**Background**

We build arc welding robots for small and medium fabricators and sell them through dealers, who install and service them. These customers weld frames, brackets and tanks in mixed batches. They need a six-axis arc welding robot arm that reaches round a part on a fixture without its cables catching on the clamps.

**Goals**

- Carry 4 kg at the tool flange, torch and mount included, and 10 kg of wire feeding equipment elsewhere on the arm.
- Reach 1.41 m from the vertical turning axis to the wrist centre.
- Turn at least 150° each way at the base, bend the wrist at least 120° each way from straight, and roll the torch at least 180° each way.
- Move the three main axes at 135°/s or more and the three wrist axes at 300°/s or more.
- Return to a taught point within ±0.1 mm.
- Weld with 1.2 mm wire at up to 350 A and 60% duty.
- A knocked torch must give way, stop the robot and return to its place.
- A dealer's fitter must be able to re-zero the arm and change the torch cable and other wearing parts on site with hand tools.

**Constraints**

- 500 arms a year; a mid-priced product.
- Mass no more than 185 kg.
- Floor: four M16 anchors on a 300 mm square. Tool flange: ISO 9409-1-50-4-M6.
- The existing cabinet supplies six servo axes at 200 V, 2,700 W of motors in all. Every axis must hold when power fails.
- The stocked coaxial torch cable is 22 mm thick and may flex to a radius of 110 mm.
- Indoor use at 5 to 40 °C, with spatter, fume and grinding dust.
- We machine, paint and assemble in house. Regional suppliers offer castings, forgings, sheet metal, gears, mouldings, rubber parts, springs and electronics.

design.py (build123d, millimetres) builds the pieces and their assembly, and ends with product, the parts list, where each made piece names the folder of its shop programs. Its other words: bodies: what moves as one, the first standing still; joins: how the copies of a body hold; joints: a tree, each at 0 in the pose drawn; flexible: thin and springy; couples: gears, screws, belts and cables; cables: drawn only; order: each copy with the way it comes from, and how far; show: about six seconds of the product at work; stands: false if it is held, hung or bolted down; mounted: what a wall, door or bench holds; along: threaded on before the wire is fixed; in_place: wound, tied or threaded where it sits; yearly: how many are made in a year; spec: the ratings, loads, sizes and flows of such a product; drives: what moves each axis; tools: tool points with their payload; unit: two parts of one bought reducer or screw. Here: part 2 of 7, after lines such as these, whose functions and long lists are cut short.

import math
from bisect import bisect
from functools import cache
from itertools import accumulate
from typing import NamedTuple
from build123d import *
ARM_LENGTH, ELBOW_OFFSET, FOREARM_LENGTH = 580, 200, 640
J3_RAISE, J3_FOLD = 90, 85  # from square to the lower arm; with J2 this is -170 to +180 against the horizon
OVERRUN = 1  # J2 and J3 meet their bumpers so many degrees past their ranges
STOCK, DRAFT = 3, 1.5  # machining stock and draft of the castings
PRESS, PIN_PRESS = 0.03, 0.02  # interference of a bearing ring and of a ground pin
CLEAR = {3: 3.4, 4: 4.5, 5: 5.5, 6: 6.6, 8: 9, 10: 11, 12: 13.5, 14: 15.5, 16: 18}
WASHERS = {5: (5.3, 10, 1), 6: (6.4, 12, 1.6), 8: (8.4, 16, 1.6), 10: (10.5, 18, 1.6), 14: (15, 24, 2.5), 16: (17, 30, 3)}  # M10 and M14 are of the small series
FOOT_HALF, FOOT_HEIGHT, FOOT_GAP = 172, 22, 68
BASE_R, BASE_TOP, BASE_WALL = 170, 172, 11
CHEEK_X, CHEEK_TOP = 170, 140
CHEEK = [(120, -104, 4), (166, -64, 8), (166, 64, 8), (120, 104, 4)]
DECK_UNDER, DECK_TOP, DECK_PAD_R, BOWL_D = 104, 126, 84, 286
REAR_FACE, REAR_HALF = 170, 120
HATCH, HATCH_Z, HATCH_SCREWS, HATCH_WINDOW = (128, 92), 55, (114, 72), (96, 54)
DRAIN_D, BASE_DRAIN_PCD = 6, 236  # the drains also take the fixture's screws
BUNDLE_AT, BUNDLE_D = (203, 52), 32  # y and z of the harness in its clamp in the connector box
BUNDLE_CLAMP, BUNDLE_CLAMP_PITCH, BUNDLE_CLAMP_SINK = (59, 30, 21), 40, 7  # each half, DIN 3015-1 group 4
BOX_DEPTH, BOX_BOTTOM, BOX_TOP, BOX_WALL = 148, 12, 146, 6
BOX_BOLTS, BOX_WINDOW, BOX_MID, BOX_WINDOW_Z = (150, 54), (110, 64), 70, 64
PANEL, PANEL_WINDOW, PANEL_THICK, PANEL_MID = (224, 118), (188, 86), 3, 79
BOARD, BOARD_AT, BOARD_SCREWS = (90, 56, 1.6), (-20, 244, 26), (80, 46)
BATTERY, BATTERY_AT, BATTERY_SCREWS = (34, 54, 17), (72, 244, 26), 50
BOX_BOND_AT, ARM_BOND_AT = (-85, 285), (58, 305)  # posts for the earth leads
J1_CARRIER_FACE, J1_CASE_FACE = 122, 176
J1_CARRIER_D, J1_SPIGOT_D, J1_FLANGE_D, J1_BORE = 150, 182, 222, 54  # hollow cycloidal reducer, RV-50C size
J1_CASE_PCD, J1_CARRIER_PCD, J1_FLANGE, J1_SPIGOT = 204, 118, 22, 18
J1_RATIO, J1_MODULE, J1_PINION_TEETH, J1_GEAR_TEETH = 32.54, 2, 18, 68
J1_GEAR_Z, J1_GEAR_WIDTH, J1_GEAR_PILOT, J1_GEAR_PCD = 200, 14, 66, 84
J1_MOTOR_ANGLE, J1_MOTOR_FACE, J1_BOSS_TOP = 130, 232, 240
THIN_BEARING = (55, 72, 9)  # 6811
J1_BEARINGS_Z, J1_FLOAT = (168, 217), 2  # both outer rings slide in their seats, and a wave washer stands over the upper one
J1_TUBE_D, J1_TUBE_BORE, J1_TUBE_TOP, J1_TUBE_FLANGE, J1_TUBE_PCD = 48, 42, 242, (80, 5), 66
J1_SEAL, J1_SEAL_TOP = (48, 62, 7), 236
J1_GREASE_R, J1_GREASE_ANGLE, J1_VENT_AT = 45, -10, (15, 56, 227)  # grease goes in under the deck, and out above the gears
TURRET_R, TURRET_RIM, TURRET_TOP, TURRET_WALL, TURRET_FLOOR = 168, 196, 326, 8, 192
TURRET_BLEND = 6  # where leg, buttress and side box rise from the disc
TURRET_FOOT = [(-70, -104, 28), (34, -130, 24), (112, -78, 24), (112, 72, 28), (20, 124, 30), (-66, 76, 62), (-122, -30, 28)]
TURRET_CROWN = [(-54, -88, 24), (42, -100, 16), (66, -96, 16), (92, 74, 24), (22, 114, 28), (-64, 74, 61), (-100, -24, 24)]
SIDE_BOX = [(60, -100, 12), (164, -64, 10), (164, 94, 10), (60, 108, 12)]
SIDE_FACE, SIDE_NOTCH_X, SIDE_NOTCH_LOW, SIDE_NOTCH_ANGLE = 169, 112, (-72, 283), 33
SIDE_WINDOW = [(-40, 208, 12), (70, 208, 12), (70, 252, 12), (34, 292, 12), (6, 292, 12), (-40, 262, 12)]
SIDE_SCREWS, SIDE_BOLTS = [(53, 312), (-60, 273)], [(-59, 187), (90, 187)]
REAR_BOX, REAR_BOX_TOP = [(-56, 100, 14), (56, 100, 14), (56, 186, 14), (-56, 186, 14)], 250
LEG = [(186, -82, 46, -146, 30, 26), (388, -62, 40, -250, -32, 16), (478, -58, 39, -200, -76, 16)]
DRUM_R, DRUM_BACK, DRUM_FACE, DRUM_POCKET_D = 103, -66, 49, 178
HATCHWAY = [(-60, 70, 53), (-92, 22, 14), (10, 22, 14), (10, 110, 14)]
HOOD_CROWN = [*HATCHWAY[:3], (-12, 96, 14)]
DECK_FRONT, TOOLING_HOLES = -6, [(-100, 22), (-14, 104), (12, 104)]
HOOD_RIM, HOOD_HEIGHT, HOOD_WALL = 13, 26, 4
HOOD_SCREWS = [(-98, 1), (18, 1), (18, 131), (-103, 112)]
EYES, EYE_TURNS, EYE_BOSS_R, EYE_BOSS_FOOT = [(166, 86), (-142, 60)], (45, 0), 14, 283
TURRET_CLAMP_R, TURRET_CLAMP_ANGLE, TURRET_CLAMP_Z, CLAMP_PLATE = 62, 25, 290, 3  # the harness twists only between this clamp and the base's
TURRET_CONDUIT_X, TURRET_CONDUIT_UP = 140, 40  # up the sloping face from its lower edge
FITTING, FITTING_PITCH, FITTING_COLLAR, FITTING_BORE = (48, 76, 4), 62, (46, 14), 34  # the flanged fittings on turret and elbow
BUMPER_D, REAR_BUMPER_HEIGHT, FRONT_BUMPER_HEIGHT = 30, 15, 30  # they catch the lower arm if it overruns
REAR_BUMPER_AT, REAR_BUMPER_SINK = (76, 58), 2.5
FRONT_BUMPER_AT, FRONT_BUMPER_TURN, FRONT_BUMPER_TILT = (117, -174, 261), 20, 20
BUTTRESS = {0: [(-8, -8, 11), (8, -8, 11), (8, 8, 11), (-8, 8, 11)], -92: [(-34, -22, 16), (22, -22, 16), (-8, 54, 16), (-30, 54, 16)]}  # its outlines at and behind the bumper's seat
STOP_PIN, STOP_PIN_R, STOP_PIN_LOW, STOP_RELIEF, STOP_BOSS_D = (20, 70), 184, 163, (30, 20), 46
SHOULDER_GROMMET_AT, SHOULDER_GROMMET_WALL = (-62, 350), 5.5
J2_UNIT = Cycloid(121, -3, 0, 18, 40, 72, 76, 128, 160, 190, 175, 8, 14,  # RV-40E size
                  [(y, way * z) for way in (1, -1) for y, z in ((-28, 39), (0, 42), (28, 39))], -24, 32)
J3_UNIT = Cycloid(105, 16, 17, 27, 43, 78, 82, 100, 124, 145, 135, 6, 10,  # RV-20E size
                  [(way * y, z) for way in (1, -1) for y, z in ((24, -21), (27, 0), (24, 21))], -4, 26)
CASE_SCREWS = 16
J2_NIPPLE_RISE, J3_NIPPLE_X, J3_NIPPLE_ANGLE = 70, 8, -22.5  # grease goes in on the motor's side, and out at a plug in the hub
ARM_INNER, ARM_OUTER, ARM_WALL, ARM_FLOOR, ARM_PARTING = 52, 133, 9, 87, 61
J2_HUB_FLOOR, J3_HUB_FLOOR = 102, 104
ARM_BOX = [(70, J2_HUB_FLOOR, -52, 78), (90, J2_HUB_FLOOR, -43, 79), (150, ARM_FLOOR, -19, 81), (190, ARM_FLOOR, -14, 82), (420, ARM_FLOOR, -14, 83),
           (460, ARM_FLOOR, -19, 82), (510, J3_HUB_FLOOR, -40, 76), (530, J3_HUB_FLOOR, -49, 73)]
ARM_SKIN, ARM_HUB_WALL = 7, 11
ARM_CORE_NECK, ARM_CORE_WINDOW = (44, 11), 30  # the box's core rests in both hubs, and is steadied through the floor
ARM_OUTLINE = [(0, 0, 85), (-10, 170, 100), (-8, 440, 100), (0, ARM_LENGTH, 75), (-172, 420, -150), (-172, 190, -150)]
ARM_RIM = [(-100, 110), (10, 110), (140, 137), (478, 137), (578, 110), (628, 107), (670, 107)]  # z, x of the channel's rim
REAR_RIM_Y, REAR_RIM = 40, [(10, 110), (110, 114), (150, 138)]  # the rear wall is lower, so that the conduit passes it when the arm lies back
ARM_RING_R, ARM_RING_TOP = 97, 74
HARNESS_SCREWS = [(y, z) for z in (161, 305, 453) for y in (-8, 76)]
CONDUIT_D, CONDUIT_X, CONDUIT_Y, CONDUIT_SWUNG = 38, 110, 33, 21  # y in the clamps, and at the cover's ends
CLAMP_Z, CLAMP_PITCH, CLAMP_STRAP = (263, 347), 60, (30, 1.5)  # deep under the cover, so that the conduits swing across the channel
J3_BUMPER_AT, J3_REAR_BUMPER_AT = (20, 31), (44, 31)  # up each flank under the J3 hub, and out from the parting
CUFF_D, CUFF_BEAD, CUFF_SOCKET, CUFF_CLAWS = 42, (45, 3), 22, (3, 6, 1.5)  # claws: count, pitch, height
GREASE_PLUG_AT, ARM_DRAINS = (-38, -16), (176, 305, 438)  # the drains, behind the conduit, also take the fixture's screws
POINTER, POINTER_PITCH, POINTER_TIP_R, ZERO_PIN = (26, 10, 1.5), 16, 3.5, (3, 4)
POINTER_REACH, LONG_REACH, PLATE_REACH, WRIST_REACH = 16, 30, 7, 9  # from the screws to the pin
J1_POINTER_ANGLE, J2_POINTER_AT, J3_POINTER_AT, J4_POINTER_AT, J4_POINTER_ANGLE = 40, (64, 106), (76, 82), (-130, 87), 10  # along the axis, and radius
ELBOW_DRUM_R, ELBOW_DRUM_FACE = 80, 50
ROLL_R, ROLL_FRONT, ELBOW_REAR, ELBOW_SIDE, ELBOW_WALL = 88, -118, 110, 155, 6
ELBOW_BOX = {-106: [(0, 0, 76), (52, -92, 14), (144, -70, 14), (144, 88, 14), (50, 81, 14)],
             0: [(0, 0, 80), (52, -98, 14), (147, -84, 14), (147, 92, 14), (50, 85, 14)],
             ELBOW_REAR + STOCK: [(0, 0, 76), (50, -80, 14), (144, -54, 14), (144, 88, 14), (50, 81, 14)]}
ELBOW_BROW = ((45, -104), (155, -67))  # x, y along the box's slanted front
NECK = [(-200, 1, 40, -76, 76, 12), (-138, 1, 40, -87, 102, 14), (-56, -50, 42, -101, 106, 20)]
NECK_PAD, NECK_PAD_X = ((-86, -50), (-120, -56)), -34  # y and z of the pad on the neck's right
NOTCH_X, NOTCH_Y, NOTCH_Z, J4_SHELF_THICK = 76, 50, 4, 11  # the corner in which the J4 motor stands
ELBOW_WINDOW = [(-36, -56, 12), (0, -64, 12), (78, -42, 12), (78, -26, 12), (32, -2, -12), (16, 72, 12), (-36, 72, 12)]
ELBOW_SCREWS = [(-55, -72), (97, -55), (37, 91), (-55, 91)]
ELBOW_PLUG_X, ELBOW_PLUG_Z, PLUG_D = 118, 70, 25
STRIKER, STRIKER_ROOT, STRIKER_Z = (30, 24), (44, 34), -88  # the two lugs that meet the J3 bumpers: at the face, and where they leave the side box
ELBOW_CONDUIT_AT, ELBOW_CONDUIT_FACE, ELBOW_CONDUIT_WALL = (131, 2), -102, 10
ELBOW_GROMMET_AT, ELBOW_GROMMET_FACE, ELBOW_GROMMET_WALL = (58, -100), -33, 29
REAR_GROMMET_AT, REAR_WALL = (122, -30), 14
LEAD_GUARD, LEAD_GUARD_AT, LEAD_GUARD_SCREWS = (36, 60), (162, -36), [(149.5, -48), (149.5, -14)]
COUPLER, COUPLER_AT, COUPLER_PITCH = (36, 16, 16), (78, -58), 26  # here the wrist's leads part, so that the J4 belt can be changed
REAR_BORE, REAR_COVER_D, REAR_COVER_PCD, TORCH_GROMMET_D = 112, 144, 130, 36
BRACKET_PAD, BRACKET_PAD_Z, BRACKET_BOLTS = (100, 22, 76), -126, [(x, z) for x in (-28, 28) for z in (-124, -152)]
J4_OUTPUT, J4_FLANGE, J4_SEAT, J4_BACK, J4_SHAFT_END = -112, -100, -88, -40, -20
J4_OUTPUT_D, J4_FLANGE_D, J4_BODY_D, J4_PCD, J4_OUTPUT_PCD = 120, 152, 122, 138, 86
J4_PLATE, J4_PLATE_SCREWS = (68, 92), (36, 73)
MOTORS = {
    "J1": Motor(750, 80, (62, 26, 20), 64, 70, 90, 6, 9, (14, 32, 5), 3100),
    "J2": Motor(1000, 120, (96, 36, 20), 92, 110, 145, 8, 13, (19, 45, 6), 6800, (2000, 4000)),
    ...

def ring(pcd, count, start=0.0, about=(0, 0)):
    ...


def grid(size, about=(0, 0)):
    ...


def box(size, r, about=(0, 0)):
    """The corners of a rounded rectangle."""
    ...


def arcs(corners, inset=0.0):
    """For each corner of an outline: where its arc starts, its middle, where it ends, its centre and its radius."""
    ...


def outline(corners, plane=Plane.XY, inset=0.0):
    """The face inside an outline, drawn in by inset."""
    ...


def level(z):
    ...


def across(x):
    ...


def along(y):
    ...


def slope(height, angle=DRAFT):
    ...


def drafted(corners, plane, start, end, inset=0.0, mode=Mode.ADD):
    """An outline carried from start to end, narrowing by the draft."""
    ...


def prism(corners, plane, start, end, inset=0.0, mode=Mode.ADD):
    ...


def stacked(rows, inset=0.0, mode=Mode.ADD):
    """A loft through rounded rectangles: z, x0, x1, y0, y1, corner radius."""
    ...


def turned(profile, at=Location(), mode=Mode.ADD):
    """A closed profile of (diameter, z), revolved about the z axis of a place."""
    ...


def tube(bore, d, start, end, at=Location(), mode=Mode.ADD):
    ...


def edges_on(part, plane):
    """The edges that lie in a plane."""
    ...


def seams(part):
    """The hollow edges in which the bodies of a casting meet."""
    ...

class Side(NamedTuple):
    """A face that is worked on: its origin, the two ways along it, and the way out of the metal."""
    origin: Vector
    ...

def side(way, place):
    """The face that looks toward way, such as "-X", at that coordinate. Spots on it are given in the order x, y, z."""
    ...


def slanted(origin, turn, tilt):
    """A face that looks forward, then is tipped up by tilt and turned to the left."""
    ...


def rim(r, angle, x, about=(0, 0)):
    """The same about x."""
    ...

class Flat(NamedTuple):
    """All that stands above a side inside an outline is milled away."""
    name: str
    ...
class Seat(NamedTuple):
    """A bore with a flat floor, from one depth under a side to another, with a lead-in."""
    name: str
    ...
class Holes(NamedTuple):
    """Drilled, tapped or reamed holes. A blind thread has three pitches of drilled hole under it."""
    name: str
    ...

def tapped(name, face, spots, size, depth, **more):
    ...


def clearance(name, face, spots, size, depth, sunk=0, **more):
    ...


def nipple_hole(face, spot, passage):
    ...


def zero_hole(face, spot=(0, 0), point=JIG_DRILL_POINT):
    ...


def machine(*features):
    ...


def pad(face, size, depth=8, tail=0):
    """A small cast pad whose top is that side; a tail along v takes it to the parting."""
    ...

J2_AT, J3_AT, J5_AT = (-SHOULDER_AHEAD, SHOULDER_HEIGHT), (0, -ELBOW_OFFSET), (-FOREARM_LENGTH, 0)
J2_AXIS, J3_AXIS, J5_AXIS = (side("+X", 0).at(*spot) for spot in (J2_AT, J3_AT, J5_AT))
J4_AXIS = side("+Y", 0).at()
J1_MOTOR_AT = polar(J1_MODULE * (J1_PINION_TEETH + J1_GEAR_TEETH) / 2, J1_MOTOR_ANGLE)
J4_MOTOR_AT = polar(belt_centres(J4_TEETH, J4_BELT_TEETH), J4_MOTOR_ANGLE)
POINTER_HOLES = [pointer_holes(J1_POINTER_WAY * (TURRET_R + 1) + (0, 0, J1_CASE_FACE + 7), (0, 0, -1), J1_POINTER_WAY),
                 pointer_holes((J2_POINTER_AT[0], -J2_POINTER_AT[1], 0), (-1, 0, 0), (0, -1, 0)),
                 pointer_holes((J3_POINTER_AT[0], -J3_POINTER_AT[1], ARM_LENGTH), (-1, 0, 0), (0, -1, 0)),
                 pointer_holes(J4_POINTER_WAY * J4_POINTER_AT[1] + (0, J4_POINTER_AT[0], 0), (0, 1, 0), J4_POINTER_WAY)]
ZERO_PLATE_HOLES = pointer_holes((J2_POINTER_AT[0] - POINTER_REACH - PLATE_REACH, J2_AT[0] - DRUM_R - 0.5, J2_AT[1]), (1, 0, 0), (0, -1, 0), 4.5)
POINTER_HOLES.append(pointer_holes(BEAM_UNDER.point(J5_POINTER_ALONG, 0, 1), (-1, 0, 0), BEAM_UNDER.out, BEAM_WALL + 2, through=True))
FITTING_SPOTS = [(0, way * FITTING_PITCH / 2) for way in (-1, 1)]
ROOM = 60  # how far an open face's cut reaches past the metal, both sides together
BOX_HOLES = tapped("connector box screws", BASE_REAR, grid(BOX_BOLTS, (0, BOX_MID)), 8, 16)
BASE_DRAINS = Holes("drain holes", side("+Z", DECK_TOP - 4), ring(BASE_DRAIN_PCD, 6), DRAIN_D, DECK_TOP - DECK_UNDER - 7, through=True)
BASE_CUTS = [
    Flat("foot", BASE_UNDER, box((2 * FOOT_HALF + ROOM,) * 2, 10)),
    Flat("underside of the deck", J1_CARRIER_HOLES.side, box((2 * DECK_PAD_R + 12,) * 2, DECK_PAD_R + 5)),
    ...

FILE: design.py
@cache
def base_skin():
    with BuildPart() as skin:
        turned([(0, -STOCK), (2 * BASE_R, -STOCK), (2 * (BASE_R - slope(BASE_TOP, 1.2)), BASE_TOP + STOCK), (0, BASE_TOP + STOCK)])
        for way in (-1, 1):
            drafted(box((2 * FOOT_HALF, FOOT_HALF - FOOT_GAP), 20, (0, way * (FOOT_HALF + FOOT_GAP) / 2)), level, -STOCK, FOOT_HEIGHT)
            drafted([(way * x, way * y, r) for x, y, r in CHEEK], level, -STOCK, CHEEK_TOP)
        drafted(box((2 * REAR_HALF + 6, 90), 10, (0, REAR_FACE - 39)), level, -STOCK, BOX_TOP + 2)
        fillet([edge for edge in seams(skin.part) if (edge @ 0.5).Z < CHEEK_TOP - 1], 4)
        turned([(0, DECK_TOP + STOCK), (2 * DECK_PAD_R, DECK_TOP + STOCK), (2 * DECK_PAD_R + 16, DECK_TOP - 4), (BOWL_D - 10, DECK_TOP - 4),
                (BOWL_D - 3, DECK_TOP), (BOWL_D, BASE_TOP + STOCK), (0, BASE_TOP + STOCK)], mode=Mode.SUBTRACT)
    return skin.part


@cache
def base_room():
    """The cable room under the deck, with the windows behind the hatches and toward the connector box."""
    with BuildPart() as room:
        wide = 2 * (BASE_R - BASE_WALL)
        turned([(0, -10), (wide, -10), (wide - 6, DECK_UNDER - 4), (wide - 22, DECK_UNDER + 4), (2 * DECK_PAD_R + 16, DECK_UNDER + 4),
                (2 * DECK_PAD_R, DECK_UNDER - STOCK), (J1_TUBE_D - 8, DECK_UNDER - STOCK), (J1_TUBE_D - 8, DECK_TOP + 6), (0, DECK_TOP + 6)])
        prism(box(HATCH_WINDOW, 12, (0, HATCH_Z)), across, -CHEEK_X - 10, CHEEK_X + 10)
        prism(box(BOX_WINDOW, 12, (0, BOX_WINDOW_Z)), along, BASE_R - 30, REAR_FACE + 12)
    return room.part


def make_base():
    with BuildPart() as base:
        add(base_skin())
        add(base_room(), mode=Mode.SUBTRACT)
        machine(BASE_DRAINS, *BASE_CUTS)
    return base.part


BOX_PLAN, BOX_CENTRE, BOX_REAR = (2 * REAR_HALF, BOX_DEPTH), (0, REAR_FACE + BOX_DEPTH / 2), REAR_FACE + BOX_DEPTH
BOX_FLOOR, BOX_END_WALL = BOX_BOTTOM + BOX_WALL, 8
BOX_OPENING = box((BOX_PLAN[0] - 2 * BOX_WALL, BOX_PLAN[1] - 2 * BOX_END_WALL), 30, BOX_CENTRE)
LID_MID_SCREWS = [(0, BOX_CENTRE[1] + way * (BOX_PLAN[1] / 2 - 12)) for way in (-1, 1)]
LID_HOLES = tapped("lid screws", side("+Z", BOX_TOP), grid((BOX_PLAN[0] - 22, BOX_PLAN[1] - 24), BOX_CENTRE) + LID_MID_SCREWS, 5, 10)
BUNDLE_SPOTS = [(way * BUNDLE_CLAMP_PITCH / 2, 0) for way in (-1, 1)]
BUNDLE_HOLES = tapped("harness clamp screws", side("+Z", BUNDLE_AT[1] - BUNDLE_CLAMP[2]).moved(0, BUNDLE_AT[0], 0), BUNDLE_SPOTS, 6, 12)
PANEL_OPENING = box(PANEL_WINDOW, 12, (0, PANEL_MID - 4))
PANEL_HOLES = tapped("panel screws", side("+Y", BOX_REAR), grid((PANEL[0] - 14, PANEL[1] - 26), (0, PANEL_MID)), 5, 10)
BOARD_HOLES = tapped("board screws", side("+Z", BOARD_AT[2]), grid(BOARD_SCREWS, BOARD_AT[:2]), 3, 7)
BATTERY_HOLES = tapped("battery screws", side("+Z", BATTERY_AT[2]), [(BATTERY_AT[0] + way * BATTERY_SCREWS / 2, BATTERY_AT[1]) for way in (-1, 1)], 3, 7)
EARTH_HOLE = tapped("earth screw", side("+X", REAR_HALF - 4), [(268, 26)], 8, 12)
BOX_BOND_HOLE = tapped("bonding screw", BOARD_HOLES.side, [BOX_BOND_AT], 5, 8.5)
BOX_POSTS = {**dict.fromkeys(BOARD_HOLES.spots + BATTERY_HOLES.spots, 9), BOX_BOND_AT: 11}
BOX_CUTS = [
    Flat("lid face", LID_HOLES.side, box((BOX_PLAN[0] + ROOM, BOX_PLAN[1] + ROOM), 10, BOX_CENTRE)), LID_HOLES,
    *(Seat("post", BOARD_HOLES.side, 14, -STOCK - 1, 0, spot, 0) for spot in BOX_POSTS), BOARD_HOLES, BATTERY_HOLES, BOX_BOND_HOLE,
    *(Seat("post", BUNDLE_HOLES.side, 20, -STOCK - 1, 0, spot, 0) for spot in BUNDLE_SPOTS), BUNDLE_HOLES,
    Flat("front face", side("-Y", REAR_FACE), box((BOX_PLAN[0] + ROOM, BOX_TOP + ROOM), 10, (0, PANEL_MID)), 7),
    Flat("cable window", side("-Y", REAR_FACE + BOX_END_WALL + 4), box(BOX_WINDOW, 12, (0, BOX_WINDOW_Z)), BOX_END_WALL + 4),
    Flat("panel face", PANEL_HOLES.side, box((BOX_PLAN[0] + ROOM, BOX_TOP + ROOM), 10, (0, PANEL_MID)), 7),
    Flat("panel window", side("+Y", BOX_REAR - BOX_END_WALL - 4), PANEL_OPENING, BOX_END_WALL + 4), PANEL_HOLES,
    clearance("base screws", side("-Y", REAR_FACE), BOX_HOLES.spots, 8, BOX_END_WALL + 4),
    *(Seat("screw seat", side("+Y", REAR_FACE + BOX_END_WALL), 18, -6, 0, spot, 0) for spot in BOX_HOLES.spots),
    Seat("earth face", EARTH_HOLE.side, 20, -4, 0, EARTH_HOLE.spots[0], 0), EARTH_HOLE]


@cache
def box_skin():
    with BuildPart() as skin:
        drafted(box((BOX_PLAN[0], BOX_PLAN[1] + 12), 12, BOX_CENTRE), level, BOX_TOP + STOCK, BOX_BOTTOM)
        fillet(edges_on(skin.part, level(BOX_BOTTOM)), 4)
    return skin.part


@cache
def box_room():
    with BuildPart() as room:
        drafted(BOX_OPENING, level, BOX_TOP + STOCK + 2, BOX_FLOOR)
        fillet(edges_on(room.part, level(BOX_FLOOR)), 4)
        for spot, d in BOX_POSTS.items():
            turned([(0, BOX_BOTTOM), (d + 2, BOX_BOTTOM), (d, BOARD_AT[2] + STOCK), (0, BOARD_AT[2] + STOCK)], Pos(*spot), Mode.SUBTRACT)
        for spot in BUNDLE_SPOTS:
            turned([(0, BOX_BOTTOM - BUNDLE_HOLES.side.origin.Z), (18, BOX_BOTTOM - BUNDLE_HOLES.side.origin.Z), (16, STOCK), (0, STOCK)], BUNDLE_HOLES.side.at(*spot), Mode.SUBTRACT)
        for spot in LID_MID_SCREWS:
            tube(0, 16, BOX_TOP - 17, BOX_TOP + 2 * STOCK, Pos(*spot), Mode.SUBTRACT)
        drafted(box((30, 22), 6, (REAR_HALF - 12, EARTH_HOLE.spots[0][0])), level, BOX_BOTTOM, BOX_FLOOR + 18, mode=Mode.SUBTRACT)
    return room.part


def make_connector_box():
    with BuildPart() as shell:
        add(box_skin())
        add(box_room(), mode=Mode.SUBTRACT)
        machine(*BOX_CUTS)
    return shell.part


# ================================================================ Turret
TURRET_UNDER, TURRET_DECK, TURRET_DRUM = side("-Z", J1_CASE_FACE), side("+Z", TURRET_TOP), side("+X", DRUM_FACE)
J1_MOTOR_SEAT, J2_MOTOR_SEAT = side("+Z", J1_MOTOR_FACE), side("-X", J2_UNIT.motor_face)
J1_CASE_HOLES = tapped("J1 case screws", TURRET_UNDER, ring(J1_CASE_PCD, 8, J1_MOTOR_ANGLE + 22.5), 10, 16)
J1_MOTOR_HOLES = tapped("J1 motor screws", J1_MOTOR_SEAT, ring(MOTORS["J1"].pcd, 4, J1_MOTOR_ANGLE + 45, J1_MOTOR_AT), 6, 9)
J2_CASE_HOLES = tapped("J2 case screws", side("+X", J2_UNIT.seat), ring(J2_UNIT.pcd, CASE_SCREWS, 0, J2_AT), J2_UNIT.case_screw, 15)
J2_MOTOR_HOLES = tapped("J2 motor screws", J2_MOTOR_SEAT, ring(MOTORS["J2"].pcd, 4, 45, J2_AT), 8, 14)
J2_MOTOR_PILOT = Seat("J2 motor pilot", J2_MOTOR_SEAT, MOTORS["J2"].pilot, 0, J2_UNIT.back - J2_UNIT.motor_face, J2_AT)
SIDE_HOLES = tapped("side plate screws", side("+X", SIDE_FACE), SIDE_SCREWS, 5, 9)
SIDE_BOLT_HOLES = tapped("side plate bolts", SIDE_HOLES.side, SIDE_BOLTS, 8, 12)
HOOD_HOLES = tapped("hood screws", TURRET_DECK, HOOD_SCREWS, 5, 9)
EYE_HOLES = tapped("lifting eyes", TURRET_DECK, EYES, 10, 20)
TURRET_CLAMP_PLACE = Rot(0, 0, TURRET_CLAMP_ANGLE - 90) * Pos(0, TURRET_CLAMP_R, TURRET_CLAMP_Z)
TURRET_CLAMP_PAD = TURRET_CLAMP_Z + BUNDLE_CLAMP[2]
TURRET_CLAMP_HOLES = clearance("harness clamp screws", TURRET_DECK, [tuple((TURRET_CLAMP_PLACE * Pos(*spot)).position)[:2] for spot in BUNDLE_SPOTS], 6, TURRET_TOP - TURRET_CLAMP_PAD)
REAR_BUMPER_HOLE = tapped("rear bumper", TURRET_DECK.moved(0, 0, -REAR_BUMPER_SINK), [REAR_BUMPER_AT], 8, 13, through=True)
FRONT_BUMPER_HOLE = tapped("front bumper", slanted(FRONT_BUMPER_AT, FRONT_BUMPER_TURN, FRONT_BUMPER_TILT), [(0, 0)], 8, 18, through=True)
STOP_PIN_END = STOP_PIN_LOW + STOP_PIN[1] - J1_CASE_FACE
STOP_PIN_CUTS = [Seat("stop pin relief", TURRET_UNDER, STOP_RELIEF[0], 0, STOP_RELIEF[1], (0, STOP_PIN_R), 0),
                 Seat("stop pin seat", TURRET_UNDER, STOP_PIN[0] - PIN_PRESS, STOP_RELIEF[1], STOP_PIN_END, (0, STOP_PIN_R)),
                 Holes("knock-out hole", TURRET_UNDER.moved(0, 0, -STOP_PIN_END), [(0, STOP_PIN_R)], 10, REAR_BOX_TOP - J1_CASE_FACE - STOP_PIN_END + 1, through=True)]
TURRET_SLOPE = slanted((TURRET_CONDUIT_X, *SIDE_NOTCH_LOW), 0, 90 - SIDE_NOTCH_ANGLE)
LEG_SIDE = side("-X", LEG[1][1])
CONDUIT_HOLE, GROMMET_HOLE = FITTING_BORE + 2, 24
TURRET_TOOLING = Holes("tooling holes", TURRET_UNDER.moved(0, 0, STOCK), TOOLING_HOLES, DRAIN_D, TURRET_FLOOR + 20 - J1_CASE_FACE, through=True)
CONDUIT_MOUTH = Seat("cored conduit hole", TURRET_SLOPE, CONDUIT_D + 4, -1, 50, (0, TURRET_CONDUIT_UP), 0)
TURRET_FITTING_HOLES = tapped("conduit fitting screws", TURRET_SLOPE.moved(0, TURRET_CONDUIT_UP, 0), FITTING_SPOTS, 5, TURRET_WALL + 5, through=True)
J1_VENT_HOLE = tapped("grease plug", side("+Z", J1_VENT_AT[2]), [J1_VENT_AT[:2]], 6, J1_VENT_AT[2] - J1_GEAR_Z - J1_GEAR_WIDTH - 1, through=True, above=1)
J2_NIPPLE_HOLE = nipple_hole(J2_MOTOR_SEAT, (J2_AT[0], J2_AT[1] + J2_NIPPLE_RISE), J2_UNIT.back + 1 - J2_UNIT.motor_face)
J1_SEAT_TOP = J1_BEARINGS_Z[1] + THIN_BEARING[2] + J1_FLOAT
TURRET_CUTS = [
    Flat("underside", TURRET_UNDER, box((2 * TURRET_R + 40, 2 * TURRET_R + 70), 10, (0, 16))),
    Seat("J1 case seat", TURRET_UNDER, J1_SPIGOT_D, 0, J1_SPIGOT + 2),
    Seat("centre gear room", TURRET_UNDER, J1_MODULE * (J1_GEAR_TEETH + 5), J1_SPIGOT + 2, J1_GEAR_Z + J1_GEAR_WIDTH + 2 - J1_CASE_FACE, lead=0),
    Seat("upper bearing seat", TURRET_UNDER, THIN_BEARING[1], J1_GEAR_Z + J1_GEAR_WIDTH + 2 - J1_CASE_FACE, J1_SEAT_TOP - J1_CASE_FACE),
    Seat("tube seal seat", TURRET_UNDER, J1_SEAL[1], J1_SEAT_TOP - J1_CASE_FACE, J1_SEAL_TOP - J1_CASE_FACE, lead=0.5),
    J1_CASE_HOLES, *STOP_PIN_CUTS,
    Flat("deck", TURRET_DECK, box((380, 180), 11, (15, DECK_FRONT + 90))),
    Flat("J1 motor seat", J1_MOTOR_SEAT, [(x, y, 16) for x, y in ring(2 * 39, 4, J1_MOTOR_ANGLE + 45, J1_MOTOR_AT)], 10),
    Seat("J1 motor pilot", J1_MOTOR_SEAT, MOTORS["J1"].pilot, 0, 4, J1_MOTOR_AT, 0),
    Seat("pinion room", J1_MOTOR_SEAT, J1_MODULE * (J1_PINION_TEETH + 4), 4, J1_MOTOR_FACE - J1_GEAR_Z + 5, J1_MOTOR_AT, 0),
    Seat("bumper seat", TURRET_DECK, BUMPER_D + 2, 0, REAR_BUMPER_SINK, REAR_BUMPER_AT, 0), HOOD_HOLES, EYE_HOLES, TURRET_CLAMP_HOLES, REAR_BUMPER_HOLE, J1_MOTOR_HOLES, J1_VENT_HOLE,
    Flat("side plate face", SIDE_HOLES.side, [(-90, 160, 10), (116, 160, 10), (116, 271, 10), (80, 291, -10), (60, 340, 10), (-90, 340, 10)], 7), SIDE_HOLES, SIDE_BOLT_HOLES,
    Seat("drum face", TURRET_DRUM, 2 * DRUM_R + 1, -STOCK - 1, 0, J2_AT, 0),
    Seat("J2 flange room", TURRET_DRUM, J2_UNIT.flange_d + 1, 0, DRUM_FACE - J2_UNIT.seat, J2_AT),
    Seat("J2 case seat", TURRET_DRUM, J2_UNIT.spigot_d, DRUM_FACE - J2_UNIT.seat, DRUM_FACE - J2_UNIT.floor, J2_AT), J2_CASE_HOLES,
    Seat("J2 motor face", J2_MOTOR_SEAT, DRUM_POCKET_D - 6, -STOCK - 1, 0, J2_AT, 0),
    J2_MOTOR_PILOT, J2_MOTOR_HOLES, J2_NIPPLE_HOLE,
    Seat("grommet face", LEG_SIDE, GROMMET_HOLE + 10, -8, 0, SHOULDER_GROMMET_AT, 0),
    Seat("grommet hole", LEG_SIDE, GROMMET_HOLE, 0, 9, SHOULDER_GROMMET_AT, 0),
    FRONT_BUMPER_HOLE, TURRET_FITTING_HOLES, POINTER_HOLES[0], ZERO_PLATE_HOLES]


def side_notch(inset):
    """The sloping corner of the side box, where the conduit leaves."""
    return Solid.make_box(100, 300, 100, TURRET_SLOPE.plane(-inset).shift_origin(TURRET_SLOPE.point(SIDE_NOTCH_X - TURRET_CONDUIT_X - inset, -150, -inset)))


def buttress(inset=0.0):
    """Carries the front bumper out to the lower arm."""
    with BuildPart() as body:
        loft([outline(corners, FRONT_BUMPER_HOLE.side.plane(lift), inset) for lift, corners in BUTTRESS.items()], ruled=True)
        if inset:
            split(bisect_by=FRONT_BUMPER_HOLE.side.plane(2 - FRONT_BUMPER_HOLE.depth), keep=Keep.BOTTOM)
    return body.part

@cache
def turret_skin():
    low, high = J1_CASE_FACE - STOCK, TURRET_TOP + STOCK
    with BuildPart() as disc:
        turned([(0, low), (2 * TURRET_R, low), (2 * TURRET_R - 1.5, TURRET_RIM - 2), (TURRET_R, TURRET_RIM + 14), (0, TURRET_RIM + 14)])
        fillet(edges_on(disc.part, level(TURRET_RIM - 2)), 7)
    with BuildPart() as body:
        loft([outline(TURRET_FOOT, level(TURRET_FLOOR - 6)), outline(TURRET_CROWN, level(high - 8)), outline(TURRET_CROWN, level(high), 5)], ruled=True)
        stacked(LEG)
        fillet(seams(body.part), 8)
    with BuildPart() as side_box:
        drafted(SIDE_BOX, level, low, high + 0.5, -2)
        fillet(edges_on(side_box.part, level(high + 0.5)), 7)
        add(side_notch(0), mode=Mode.SUBTRACT)
    with BuildPart() as rear_box:
        drafted(REAR_BOX, level, low, REAR_BOX_TOP)
        fillet(edges_on(rear_box.part, level(REAR_BOX_TOP)), 8)
    with BuildPart() as drum:
        tube(0, 2 * DRUM_R, DRUM_BACK, DRUM_FACE + STOCK, J2_AXIS)
        fillet(edges_on(drum.part, across(DRUM_BACK)), 7)
    with BuildPart() as skin:
        add([disc.part, body.part, side_box.part, drum.part, buttress()])
        fillet([edge for edge in seams(skin.part) if disc.part.distance_to(edge @ 0.5) < 0.01], TURRET_BLEND)
        add(rear_box.part)
        pad(POINTER_HOLES[0].side, (POINTER[0] + 2, POINTER[1] + 2))
        pad(ZERO_PLATE_HOLES.side, (POINTER[0] + 2, POINTER[1] + 2), 4)
        tube(0, 2 * EYE_BOSS_R, EYE_BOSS_FOOT, high, Pos(*EYES[0]))
        drafted([(*EYES[1], EYE_BOSS_R), (EYES[1][0] + 18, EYES[1][1], EYE_BOSS_R)], level, low, high - 1, -slope(high - low))
        turned([(0, low), (STOP_BOSS_D + 2, low), (STOP_BOSS_D - 2, REAR_BOX_TOP - 6), (STOP_BOSS_D - 12, REAR_BOX_TOP + 1), (0, REAR_BOX_TOP + 1)], Pos(0, STOP_PIN_R))
    return skin.part


@cache
def turret_room():
    """The room for the J1 motor and the harness, the hollow leg, and the rough bore of J1."""
    roof = TURRET_TOP - TURRET_WALL
    with BuildPart() as leg:
        stacked(LEG[:2], TURRET_WALL)
        tube(0, 2 * DRUM_R - 4, -120, 120, J2_AXIS, Mode.SUBTRACT)
    with BuildPart() as side_room:
        drafted(SIDE_BOX, level, TURRET_FLOOR - 4, roof, TURRET_WALL - 2)
        add(side_notch(TURRET_WALL), mode=Mode.SUBTRACT)
        prism(box((40, 400), 0, (SIDE_FACE + 4, 0)), level, 0, 400, mode=Mode.SUBTRACT)
    with BuildPart() as room:
        loft([outline(TURRET_FOOT, level(TURRET_FLOOR - 6), TURRET_WALL), outline(TURRET_CROWN, level(roof), TURRET_WALL)], ruled=True)
        add([leg.part, side_room.part, buttress(TURRET_WALL)])
        drafted(REAR_BOX, level, TURRET_FLOOR - 4, REAR_BOX_TOP - TURRET_WALL, TURRET_WALL)
        # The floor, with the housing of the J1 gears on it
        turned([(0, 0), (600, 0), (600, TURRET_FLOOR + 4), (J1_FLANGE_D + 14, TURRET_FLOOR + 4), (J1_FLANGE_D + 2, TURRET_FLOOR + 14), (170, TURRET_FLOOR + 16),
                (162, J1_MOTOR_FACE - 6), (96, J1_MOTOR_FACE - 4), (84, J1_BOSS_TOP), (0, J1_BOSS_TOP)], mode=Mode.SUBTRACT)
        drafted([(x, y, 13) for x, y in ring(2 * 39, 4, J1_MOTOR_ANGLE + 45, J1_MOTOR_AT)], level, TURRET_FLOOR, J1_MOTOR_FACE + STOCK, -1, Mode.SUBTRACT)
        for spot in HOOD_SCREWS:
            tube(0, 16, roof - 9, TURRET_TOP, Pos(*spot), Mode.SUBTRACT)
        tube(0, BUMPER_D + 10, roof - 5, TURRET_TOP, Pos(*REAR_BUMPER_AT), Mode.SUBTRACT)
        tube(0, STOP_BOSS_D, TURRET_FLOOR - 6, REAR_BOX_TOP, Pos(0, STOP_PIN_R), Mode.SUBTRACT)
        add(TURRET_CLAMP_PLACE * Solid.extrude(outline(box((BUNDLE_CLAMP[0] + 2, BUNDLE_CLAMP[1] + 2), 5), level(BUNDLE_CLAMP[2])), (0, 0, 12)), mode=Mode.SUBTRACT)
        prism(HATCHWAY, level, roof - 20, TURRET_TOP + 10)
        prism(SIDE_WINDOW, across, SIDE_FACE - 24, SIDE_FACE + 8)
        add(CONDUIT_MOUTH.cutters())
        gears = J1_GEAR_Z + J1_GEAR_WIDTH - 1
        turned([(0, J1_CASE_FACE - 10), (J1_SPIGOT_D - 2 * STOCK, J1_CASE_FACE - 10), (J1_SPIGOT_D - 2 * STOCK, J1_CASE_FACE + J1_SPIGOT - 1),
                (J1_MODULE * (J1_GEAR_TEETH + 2), J1_CASE_FACE + J1_SPIGOT - 1), (J1_MODULE * (J1_GEAR_TEETH + 2), gears), (J1_TUBE_D + 6, gears),
                (J1_TUBE_D + 6, J1_BOSS_TOP + 2), (0, J1_BOSS_TOP + 2)])
    return room.part


def rough_bore(unit, motor, face, back):
    """The cored profile through a cycloidal joint, from the motor's side to the drum's face."""
    pilot, spigot, flange = motor.pilot - 2 * STOCK, unit.spigot_d - 2 * STOCK, unit.flange_d - 2 * STOCK
    return [*back, (pilot, unit.motor_face - STOCK), (pilot, unit.floor + STOCK), (spigot, unit.floor + STOCK), (spigot, unit.seat + STOCK),
            (flange, unit.seat + STOCK), (flange, face + 8), (0, face + 8)]


@cache
def shoulder_room():
    pocket = J2_UNIT.motor_face - STOCK
    with BuildPart() as room:
        turned(rough_bore(J2_UNIT, MOTORS["J2"], DRUM_FACE, [(0, DRUM_BACK - 5), (DRUM_POCKET_D + 2, DRUM_BACK - 5), (DRUM_POCKET_D, pocket - 3), (DRUM_POCKET_D - 5, pocket)]), J2_AXIS)
    return room.part


def make_turret():
    with BuildPart() as turret:
        add(turret_skin())
        add([turret_room(), shoulder_room()], mode=Mode.SUBTRACT)
        machine(TURRET_TOOLING, *TURRET_CUTS)
    return turret.part


HOOD_FLANGE = 7
HOOD_CUTS = [Flat("joint face", side("-Z", TURRET_TOP), box((230, 210), 10, (-45, 66))),
             clearance("screws", side("+Z", TURRET_TOP + HOOD_FLANGE), HOOD_SCREWS, 5, HOOD_FLANGE, 1)]


@cache
def hood_skin():
    with BuildPart() as dome:
        loft([outline(HATCHWAY, level(TURRET_TOP), -2), outline(HOOD_CROWN, level(TURRET_TOP + HOOD_HEIGHT), 1)], ruled=True)
        fillet(edges_on(dome.part, level(TURRET_TOP + HOOD_HEIGHT)), 8)
    with BuildPart() as skin:
        drafted(HATCHWAY, level, TURRET_TOP - STOCK, TURRET_TOP + HOOD_FLANGE, -HOOD_RIM)
        add(dome.part)
        fillet(seams(skin.part), 2.5)
    return skin.part


@cache
def hood_room():
    with BuildPart() as room:
        loft([outline(HATCHWAY, level(TURRET_TOP - STOCK - 2), HOOD_WALL - 2.5), outline(HOOD_CROWN, level(TURRET_TOP + HOOD_HEIGHT - HOOD_WALL), HOOD_WALL + 0.5)], ruled=True)
        fillet(edges_on(room.part, level(TURRET_TOP + HOOD_HEIGHT - HOOD_WALL)), 4)
    return room.part


def make_turret_hood():
    with BuildPart() as hood:
        add(hood_skin())
        add(hood_room(), mode=Mode.SUBTRACT)
        machine(*HOOD_CUTS)
    return hood.part


# ================================================================ Lower arm
ARM_BACK, J3_HUB, CLAMP_SEAT = side("-X", ARM_INNER), (0, ARM_LENGTH), CONDUIT_X - CUFF_D / 2
ARM_HOLLOW, ARM_WINDOW_AT = ARM_INNER + 1 + ARM_SKIN, (CONDUIT_Y - 4, ARM_DRAINS[1])


def output_holes(name, unit, floor, hub):
    """Each head bears on a hardened washer. At 55 kN (M14) and 33 kN (M10) that is 210 MPa on the casting, and friction holds the reducer's emergency stop torque."""
    size = unit.output_screw
    return Holes(name, side("+X", floor), [(y + hub[0], z + hub[1]) for y, z in unit.output_spots], CLEAR[size], floor - unit.output, through=True,
                 head=(WASHERS[size][1] + 1, size - 1 + math.ceil(2 * WASHERS[size][2]) / 2))


J2_OUTPUT_HOLES, J3_OUTPUT_HOLES = output_holes("J2 output screws", J2_UNIT, J2_HUB_FLOOR, (0, 0)), output_holes("J3 output screws", J3_UNIT, J3_HUB_FLOOR, J3_HUB)
HARNESS_HOLES = tapped("cover screws", side("+X", ARM_OUTER), HARNESS_SCREWS, 5, 10)
CLAMP_HOLES = tapped("conduit clamp screws", side("+X", CLAMP_SEAT), [(CONDUIT_Y + way * CLAMP_PITCH / 2, z) for z in CLAMP_Z for way in (-1, 1)], 6, CLAMP_SEAT - ARM_FLOOR + ARM_SKIN, through=True)
GREASE_HOLES = [tapped("grease plug", side("+X", floor), [spot], 10, floor - unit.output, through=True)
                for unit, floor, spot in ((J2_UNIT, J2_HUB_FLOOR, GREASE_PLUG_AT), (J3_UNIT, J3_HUB_FLOOR, J3_HUB))]
ARM_BOND_HOLE = tapped("bonding screw", CLAMP_HOLES.side, [ARM_BOND_AT], 5, CLAMP_HOLES.depth, through=True)
ARM_DRAIN_HOLES = Holes("drain holes", side("+X", ARM_FLOOR), [(CONDUIT_Y, z) for z in ARM_DRAINS], DRAIN_D, ARM_FLOOR - ARM_INNER, through=True)


def flank(foot, top, hand):
    """A straight of the arm's outline, with its draft: u runs up it from its foot, v out from the parting."""
    way = Vector(0, (top - foot).real, (top - foot).imag).normalized()
    rise = Vector(1, 0, 0).rotate(Axis((0, 0, 0), way), hand * DRAFT)
    return Side(Vector(ARM_PARTING, foot.real, foot.imag), way, rise, rise.cross(way) * hand)


ARM_ARCS = arcs(ARM_OUTLINE)
J3_BUMPER_HOLES = [tapped("J3 bumper", face.moved(*spot, 0), [(0, 0)], 8, 12) for face, spot in (
    (flank(ARM_ARCS[4][0], ARM_ARCS[3][2], 1), J3_BUMPER_AT), (flank(ARM_ARCS[2][2], ARM_ARCS[3][0], -1), J3_REAR_BUMPER_AT))]
ARM_CUTS = [
    *(cut for unit, hub, d in ((J2_UNIT, (0, 0), 2 * ARM_RING_R), (J3_UNIT, J3_HUB, 2 * ARM_OUTLINE[3][2])) for cut in (
        Seat("hub face", ARM_BACK, d + 6, -STOCK - 1, 0, hub, 0),
        Seat("reducer room", ARM_BACK, unit.spigot_d + 2, 0, unit.output - 2 - ARM_INNER, hub),
        Seat("carrier seat", ARM_BACK, unit.carrier_d, unit.output - 2 - ARM_INNER, unit.output - ARM_INNER, hub, 0.5))),
    Flat("gate", side("-X", ARM_PARTING + 2), box((80, 40), 11, (0, -ARM_RING_R - 19)), ARM_PARTING + 2 - ARM_INNER + STOCK),  # a flat under the hub
    Flat("cover face", HARNESS_HOLES.side, box((180, 460), 10, (34, 310)), 5),
    *(Flat("clamp pad", CLAMP_HOLES.side, box((CLAMP_PITCH + 24, CLAMP_STRAP[0] + 10), 8, (CONDUIT_Y, z))) for z in CLAMP_Z),
    J2_OUTPUT_HOLES, J3_OUTPUT_HOLES, HARNESS_HOLES, CLAMP_HOLES, *GREASE_HOLES, *POINTER_HOLES[1:3],
    Seat("earth post", ARM_BOND_HOLE.side, 16, -STOCK - 1, 0, ARM_BOND_AT, 0), ARM_BOND_HOLE, *J3_BUMPER_HOLES]


def under_floor():
    """All that lies under the channel's floor, which runs on from each hub's face."""
    floor = [(0, -200), (J2_HUB_FLOOR, -200), *((x, z) for z, x, _, _ in (ARM_BOX[k] for k in (1, 2, -3, -2))), (J3_HUB_FLOOR, 800), (0, 800)]
    return Solid.extrude(Face(Wire.make_polygon([(x, -200, z) for x, z in floor])), (0, 400, 0))


def bumper_bosses():
    for holes in J3_BUMPER_HOLES:
        drafted([(*tuple(holes.side.point(up, 0, -depth))[1:], 13) for up, depth in ((0, ARM_WALL), (16, ARM_WALL + 10))], across, ARM_INNER, holes.side.origin.X + 14, mode=Mode.SUBTRACT)


@cache
def arm_skin():
    top = ARM_RIM[2][1]
    with BuildPart() as back:
        drafted(ARM_OUTLINE, across, ARM_PARTING, ARM_INNER + 1)
        fillet(edges_on(back.part, across(ARM_INNER + 1)), 7)
    with BuildPart() as channel:
        drafted(ARM_OUTLINE, across, top + 1, ARM_INNER, ARM_WALL)
        add(under_floor(), mode=Mode.SUBTRACT)
        fillet([edge for face in channel.faces() if face.normal_at().X < -0.5 for edge in face.edges() if edge.geom_type != GeomType.LINE or abs((edge % 0.5).Y) < 0.999], 4)
        for z in CLAMP_Z:
            drafted(box((140, CLAMP_STRAP[0] - 2), 3, (CONDUIT_Y, z)), across, ARM_FLOOR - 1, CLAMP_SEAT + STOCK, mode=Mode.SUBTRACT)
        turned([(0, ARM_FLOOR - 1), (14, ARM_FLOOR - 1), (13, CLAMP_SEAT + STOCK), (0, CLAMP_SEAT + STOCK)], side("+X", 0).at(*ARM_BOND_AT), Mode.SUBTRACT)
        bumper_bosses()
        for y, z in HARNESS_SCREWS:
            drafted(box((22, 18), 8, (y + math.copysign(3, y - CONDUIT_Y), z)), across, ARM_INNER, top + 2, -1, Mode.SUBTRACT)
    with BuildPart() as skin:
        drafted(ARM_OUTLINE, across, ARM_PARTING, top + 1)
        extrude(Face(Wire.make_polygon([(x, -200, z) for z, x in (*ARM_RIM, (ARM_RIM[-1][0], 200), (ARM_RIM[0][0], 200))])), 400, dir=(0, 1, 0), mode=Mode.SUBTRACT)
        extrude(Face(Wire.make_polygon([(x, REAR_RIM_Y, z) for z, x in (*REAR_RIM, (REAR_RIM[0][0], 200))])), 100, dir=(0, 1, 0), mode=Mode.SUBTRACT)
        add(back.part)
        d, face = 2 * ARM_RING_R, ARM_INNER - STOCK
        turned([(0, face), (d - 0.7, face), (d, ARM_PARTING), (d - 0.7, ARM_RING_TOP - 2), (d - 6, ARM_RING_TOP + 1), (d - 30, ARM_RING_TOP + 5), (0, ARM_RING_TOP + 5)], side("+X", 0).at())
        d = 2 * ARM_OUTLINE[3][2] + 2
        turned([(0, face), (d - 0.7, face), (d, ARM_PARTING), (d - 0.7, ARM_RING_TOP - 2), (d - 8, ARM_RING_TOP + 2), (0, ARM_RING_TOP + 2)], side("+X", 0).at(*J3_HUB))
        add(channel.part, mode=Mode.SUBTRACT)
        for holes, tail in zip(POINTER_HOLES[1:3], (0, J3_POINTER_AT[0] - ARM_PARTING - POINTER[1] / 2)):
            pad(holes.side, (POINTER[0] + 2, POINTER[1] + 2), 12, tail)
    return skin.part


@cache
def arm_room():
    """The two cups that go over the reducers, and the hollow of the box between them."""
    hubs = (J2_UNIT, (0, 0)), (J3_UNIT, J3_HUB)
    with BuildPart() as hollow:
        stacked([(z, ARM_HOLLOW, floor - ARM_SKIN, front, rear, 5) for z, floor, front, rear in ARM_BOX])
        for unit, hub in hubs:
            tube(0, unit.spigot_d + 2 * ARM_HUB_WALL, ARM_INNER, ARM_OUTER, side("+X", 0).at(*hub), Mode.SUBTRACT)
        bumper_bosses()
    with BuildPart() as room:
        add(hollow.part)
        for unit, hub in hubs:
            tube(0, unit.spigot_d - 4, ARM_INNER - 12, unit.output - 2 - STOCK, side("+X", 0).at(*hub))
        prism(box(ARM_CORE_NECK[::-1], 4, (ARM_HOLLOW + ARM_CORE_NECK[1] / 2, CONDUIT_Y / 2)), level, 0, ARM_LENGTH)
        tube(0, ARM_CORE_WINDOW, ARM_HOLLOW + 1, ARM_FLOOR + 2, side("+X", 0).at(*ARM_WINDOW_AT))
    return room.part


def make_lower_arm():
    with BuildPart() as arm:
        add(arm_skin())
        add(arm_room(), mode=Mode.SUBTRACT)
        machine(ARM_DRAIN_HOLES, *ARM_CUTS)
    return arm.part


# ================================================================ Elbow
ELBOW_FRONT, ELBOW_BACK, ELBOW_DRUM = side("-Y", ROLL_FRONT), side("+Y", ELBOW_REAR), side("+X", ELBOW_DRUM_FACE)
J3_MOTOR_SEAT, J4_SHELF = side("-X", J3_UNIT.motor_face), side("+Y", NOTCH_Y)
BROW_ANGLE = math.degrees(math.atan2(ELBOW_BROW[1][1] - ELBOW_BROW[0][1], ELBOW_BROW[1][0] - ELBOW_BROW[0][0]))
ELBOW_BROW_FACE = slanted((ELBOW_PLUG_X, ELBOW_BROW[0][1] + slope(ELBOW_PLUG_X - ELBOW_BROW[0][0], BROW_ANGLE), ELBOW_PLUG_Z), BROW_ANGLE, 0)
ELBOW_UNDER, NECK_SIDE = side("-Z", ELBOW_CONDUIT_FACE).moved(*ELBOW_CONDUIT_AT, 0), side("-X", ELBOW_GROMMET_FACE)
J3_CASE_HOLES = tapped("J3 case screws", side("+X", J3_UNIT.seat), ring(J3_UNIT.pcd, CASE_SCREWS, 11.25, J3_AT), J3_UNIT.case_screw, 11)
J3_MOTOR_HOLES = tapped("J3 motor screws", J3_MOTOR_SEAT, ring(MOTORS["J3"].pcd, 4, 45, J3_AT), 8, 12)
J3_MOTOR_PILOT = Seat("J3 motor pilot", J3_MOTOR_SEAT, MOTORS["J3"].pilot, 0, J3_UNIT.floor + STOCK - J3_UNIT.motor_face, J3_AT)
J4_CASE_HOLES = tapped("J4 case screws", side("-Y", J4_SEAT), ring(J4_PCD, 8, 22.5), 6, 11)
J4_PLATE_HOLES = tapped("J4 motor plate screws", J4_SHELF, grid(J4_PLATE_SCREWS, J4_MOTOR_AT), 5, J4_SHELF_THICK, through=True)
ELBOW_HOLES = tapped("side plate screws", side("+X", ELBOW_SIDE), ELBOW_SCREWS, 5, 8.5)
REAR_COVER_HOLES = tapped("rear cover screws", ELBOW_BACK, ring(REAR_COVER_PCD, 4, 45), 4, 8.5)
BRACKET_HOLES = tapped("feeder bracket screws", ELBOW_BACK, BRACKET_BOLTS, 8, 15)
ELBOW_FITTING_HOLES = tapped("conduit fitting screws", ELBOW_UNDER, FITTING_SPOTS, 5, 20, through=True)
COUPLER_HOLES = clearance("coupler screws", ELBOW_BACK, [(COUPLER_AT[0], COUPLER_AT[1] + way * COUPLER_PITCH / 2) for way in (-1, 1)], 4, REAR_WALL)
J3_NIPPLE_HOLE = nipple_hole(rim(ELBOW_DRUM_R, J3_NIPPLE_ANGLE, J3_NIPPLE_X, J3_AT), (0, 0), ELBOW_DRUM_R + 1 - MOTORS["J3"].pilot / 2)
LEAD_GUARD_HOLES = tapped("lead guard screws", ELBOW_BACK, LEAD_GUARD_SCREWS, 4, 8)
J3_ZERO = zero_hole(rim(ELBOW_DRUM_R, 180, J3_POINTER_AT[0] - LONG_REACH, J3_AT))
J4_ZERO = zero_hole(POINTER_HOLES[3].side.moved(0, POINTER_REACH, ROLL_R - 3.5 - J4_POINTER_AT[1]))
ELBOW_CUTS = [
    Flat("side plate face", ELBOW_HOLES.side, box((250, 260), 10, (10, 4)), 7), ELBOW_HOLES,
    Seat("drum face", ELBOW_DRUM, 2 * ELBOW_DRUM_R + 4, -STOCK - 1, 0, J3_AT, 0),
    Seat("J3 flange room", ELBOW_DRUM, J3_UNIT.flange_d + 1, 0, ELBOW_DRUM_FACE - J3_UNIT.seat, J3_AT),
    Seat("J3 case seat", ELBOW_DRUM, J3_UNIT.spigot_d, ELBOW_DRUM_FACE - J3_UNIT.seat, ELBOW_DRUM_FACE - J3_UNIT.floor, J3_AT), J3_CASE_HOLES,
    Seat("J3 motor face", J3_MOTOR_SEAT, 2 * ELBOW_DRUM_R - 4, -8, 0, J3_AT, 0),
    J3_MOTOR_PILOT, J3_MOTOR_HOLES, J3_NIPPLE_HOLE, J3_ZERO,
    Seat("grommet face", NECK_SIDE, GROMMET_HOLE + 12, -STOCK - 1, 0, ELBOW_GROMMET_AT, 0),
    Seat("grommet hole", NECK_SIDE, GROMMET_HOLE, 0, ELBOW_GROMMET_WALL + 1, ELBOW_GROMMET_AT, 0),
    Seat("front face", ELBOW_FRONT, 2 * ROLL_R + 4, -STOCK - 1, 0, lead=0),
    Seat("J4 flange room", ELBOW_FRONT, J4_FLANGE_D + 1, 0, J4_SEAT - ROLL_FRONT),
    Seat("J4 case seat", ELBOW_FRONT, J4_BODY_D, J4_SEAT - ROLL_FRONT, J4_SEAT - ROLL_FRONT + 24), J4_CASE_HOLES, J4_ZERO,
    Flat("rear face", ELBOW_BACK, box((300, 330), 10, (36, -30))), REAR_COVER_HOLES, BRACKET_HOLES, COUPLER_HOLES, LEAD_GUARD_HOLES,
    Seat("grommet hole", ELBOW_BACK, TORCH_GROMMET_D, 0, REAR_WALL + 1, REAR_GROMMET_AT, 0),
    Flat("J4 motor shelf", J4_SHELF, box((110, 130), 10, (NOTCH_X + 56, NOTCH_Z + 66))),
    Seat("pulley window", J4_SHELF, 58, 0, J4_SHELF_THICK + 1, J4_MOTOR_AT, 0), J4_PLATE_HOLES,
    Flat("conduit face", ELBOW_UNDER, box((FITTING[0] + 26, FITTING[1] + 36), 10, (10, 0))),
    Seat("conduit hole", ELBOW_UNDER, CONDUIT_HOLE, 0, 28), ELBOW_FITTING_HOLES,
    Seat("plug hole", ELBOW_BROW_FACE, PLUG_D, -1, ELBOW_WALL + 1, lead=0)]


def elbow_box(inset):
    """The side box, with its slanted front."""
    with BuildPart() as body:
        loft([outline(corners, along(y), inset) for y, corners in ELBOW_BOX.items()], ruled=True)
        split(bisect_by=ELBOW_BROW_FACE.plane(-inset), keep=Keep.BOTTOM)
    return body.part


def motor_corner(wall, shelf):
    with BuildPart() as corner:
        loft([outline(box((140, 160), 10, (NOTCH_X + 70, NOTCH_Z + 80)), along(y), -wall - slope(y - shelf)) for y in (shelf, ELBOW_REAR + 10)], ruled=True)
    return corner.part


def striker(bumper, turn):
    """The lug under the side box that meets a bumper of the lower arm when the elbow has turned so far from square."""
    face = Plane(Pos(0, *J3_AT) * Rot(-turn, 0, 0) * Pos(0, 0, -ARM_LENGTH) * bumper.side.at(lift=REAR_BUMPER_HEIGHT))
    face = Plane(face.origin, Vector(1, 0, 0) - face.z_dir * face.z_dir.X, face.z_dir)
    root = (face.origin.X - 6, math.copysign(abs(face.origin.Y) - 6, face.origin.Y))
    return loft([outline(box(STRIKER, 6), face), outline(box(STRIKER_ROOT, 6, root), level(STRIKER_Z))], ruled=True)


@cache
def elbow_skin():
    front, rear = ROLL_FRONT - STOCK, ELBOW_REAR + STOCK
    with BuildPart() as side_box:
        add(elbow_box(0))
        fillet(edges_on(side_box.part, ELBOW_BROW_FACE.plane()), 5)
    with BuildPart() as skin:
        turned([(0, front), (2 * ROLL_R - 12, front), (2 * ROLL_R - 5, front + 10), (2 * ROLL_R, 0), (2 * ROLL_R - 8.5, rear), (0, rear)], J4_AXIS)
        add(side_box.part)
        stacked(NECK)
        stacked([(z, NECK_PAD_X, NECK[0][1] + 10, *NECK_PAD[0], 4) for z in NECK_PAD[1]])
        for bumper, turn in zip(J3_BUMPER_HOLES, (J3_FOLD + OVERRUN, -J3_RAISE - OVERRUN)):
            striker(bumper, turn)
        turned([(0, J3_UNIT.motor_face - STOCK), (2 * ELBOW_DRUM_R - 12, J3_UNIT.motor_face - STOCK), (2 * ELBOW_DRUM_R, J3_UNIT.motor_face + 5),
                (2 * ELBOW_DRUM_R, ELBOW_DRUM_FACE + STOCK), (0, ELBOW_DRUM_FACE + STOCK)], J3_AXIS)
        drafted(box(BRACKET_PAD[::2], 10, (0, BRACKET_PAD_Z)), along, rear - STOCK - BRACKET_PAD[1], rear)
        for way in (-1, 1):
            drafted(box((FITTING[0] + 4, 30), 2, (ELBOW_CONDUIT_AT[0] + 1, ELBOW_CONDUIT_FACE - STOCK + 15)), along, 0, ELBOW_CONDUIT_AT[1] + way * (FITTING[1] / 2 + 1))
        tube(0, GROMMET_HOLE + 10, ELBOW_GROMMET_FACE - STOCK, ELBOW_GROMMET_FACE + ELBOW_GROMMET_WALL, side("+X", 0).at(*ELBOW_GROMMET_AT))
        add(motor_corner(0, NOTCH_Y + STOCK), mode=Mode.SUBTRACT)
    return skin.part

@cache
def elbow_room():
    """The room round the J4 belt and the leads, with the rough bore of J4 and the windows."""
    inside, rear = 2 * (ROLL_R - ELBOW_WALL), ELBOW_REAR - REAR_WALL
    with BuildPart() as side_room:
        add(elbow_box(ELBOW_WALL))
        prism(box((40, 400), 0, (ELBOW_SIDE + 9, 0)), level, -200, 200, mode=Mode.SUBTRACT)
        prism(box((400, 400), 0), along, rear, rear + 40, mode=Mode.SUBTRACT)
        prism(box((400, 400), 0), along, ROLL_FRONT, min(ELBOW_BOX) + ELBOW_WALL, mode=Mode.SUBTRACT)
        tube(0, 2 * ROLL_R - 10, ROLL_FRONT, J4_SEAT + 22, J4_AXIS, Mode.SUBTRACT)
    with BuildPart() as room:
        turned([(0, J4_SEAT + 22), (inside - 12, J4_SEAT + 22), (inside - 3, J4_SEAT + 28), (inside, 0), (inside - 7, rear - 5), (inside - 14, rear), (0, rear)], J4_AXIS)
        add(side_room.part)
        stacked([(-116, -4, 34, -70, 84, 8), (-70, -32, 35, -62, 88, 12)])
        tube(0, GROMMET_HOLE + 12, ELBOW_GROMMET_FACE - 6, ELBOW_GROMMET_FACE + ELBOW_GROMMET_WALL, side("+X", 0).at(*ELBOW_GROMMET_AT), Mode.SUBTRACT)
        prism(box((FITTING[0] + 14, FITTING[1] + 4), 8, ELBOW_CONDUIT_AT), level, ELBOW_CONDUIT_FACE - 10, ELBOW_CONDUIT_FACE + ELBOW_CONDUIT_WALL, mode=Mode.SUBTRACT)
        add(motor_corner(ELBOW_WALL, NOTCH_Y - J4_SHELF_THICK), mode=Mode.SUBTRACT)
        turned([(0, ROLL_FRONT - 10), (J4_FLANGE_D - 5, ROLL_FRONT - 10), (J4_FLANGE_D - 5, J4_SEAT - STOCK), (J4_BODY_D - 2 * STOCK, J4_SEAT - STOCK),
                (J4_BODY_D - 2 * STOCK, 0), (REAR_BORE, 0), (REAR_BORE, ELBOW_REAR + 10), (0, ELBOW_REAR + 10)], J4_AXIS)
        prism(ELBOW_WINDOW, across, ELBOW_SIDE - 24, ELBOW_SIDE + 12)
        tube(0, 52, NOTCH_Y - 20, NOTCH_Y + 8, side("+Y", 0).at(*J4_MOTOR_AT))
    return room.part


@cache
def elbow_joint_room():
    with BuildPart() as room:
        back = J3_UNIT.motor_face - 10
        turned(rough_bore(J3_UNIT, MOTORS["J3"], ELBOW_DRUM_FACE, [(0, back), (MOTORS["J3"].pilot - 2 * STOCK, back)]), J3_AXIS)
    return room.part


def make_elbow_housing():
    with BuildPart() as housing:
        add(elbow_skin())
        add([elbow_room(), elbow_joint_room()], mode=Mode.SUBTRACT)
        machine(*ELBOW_CUTS)
    return housing.part
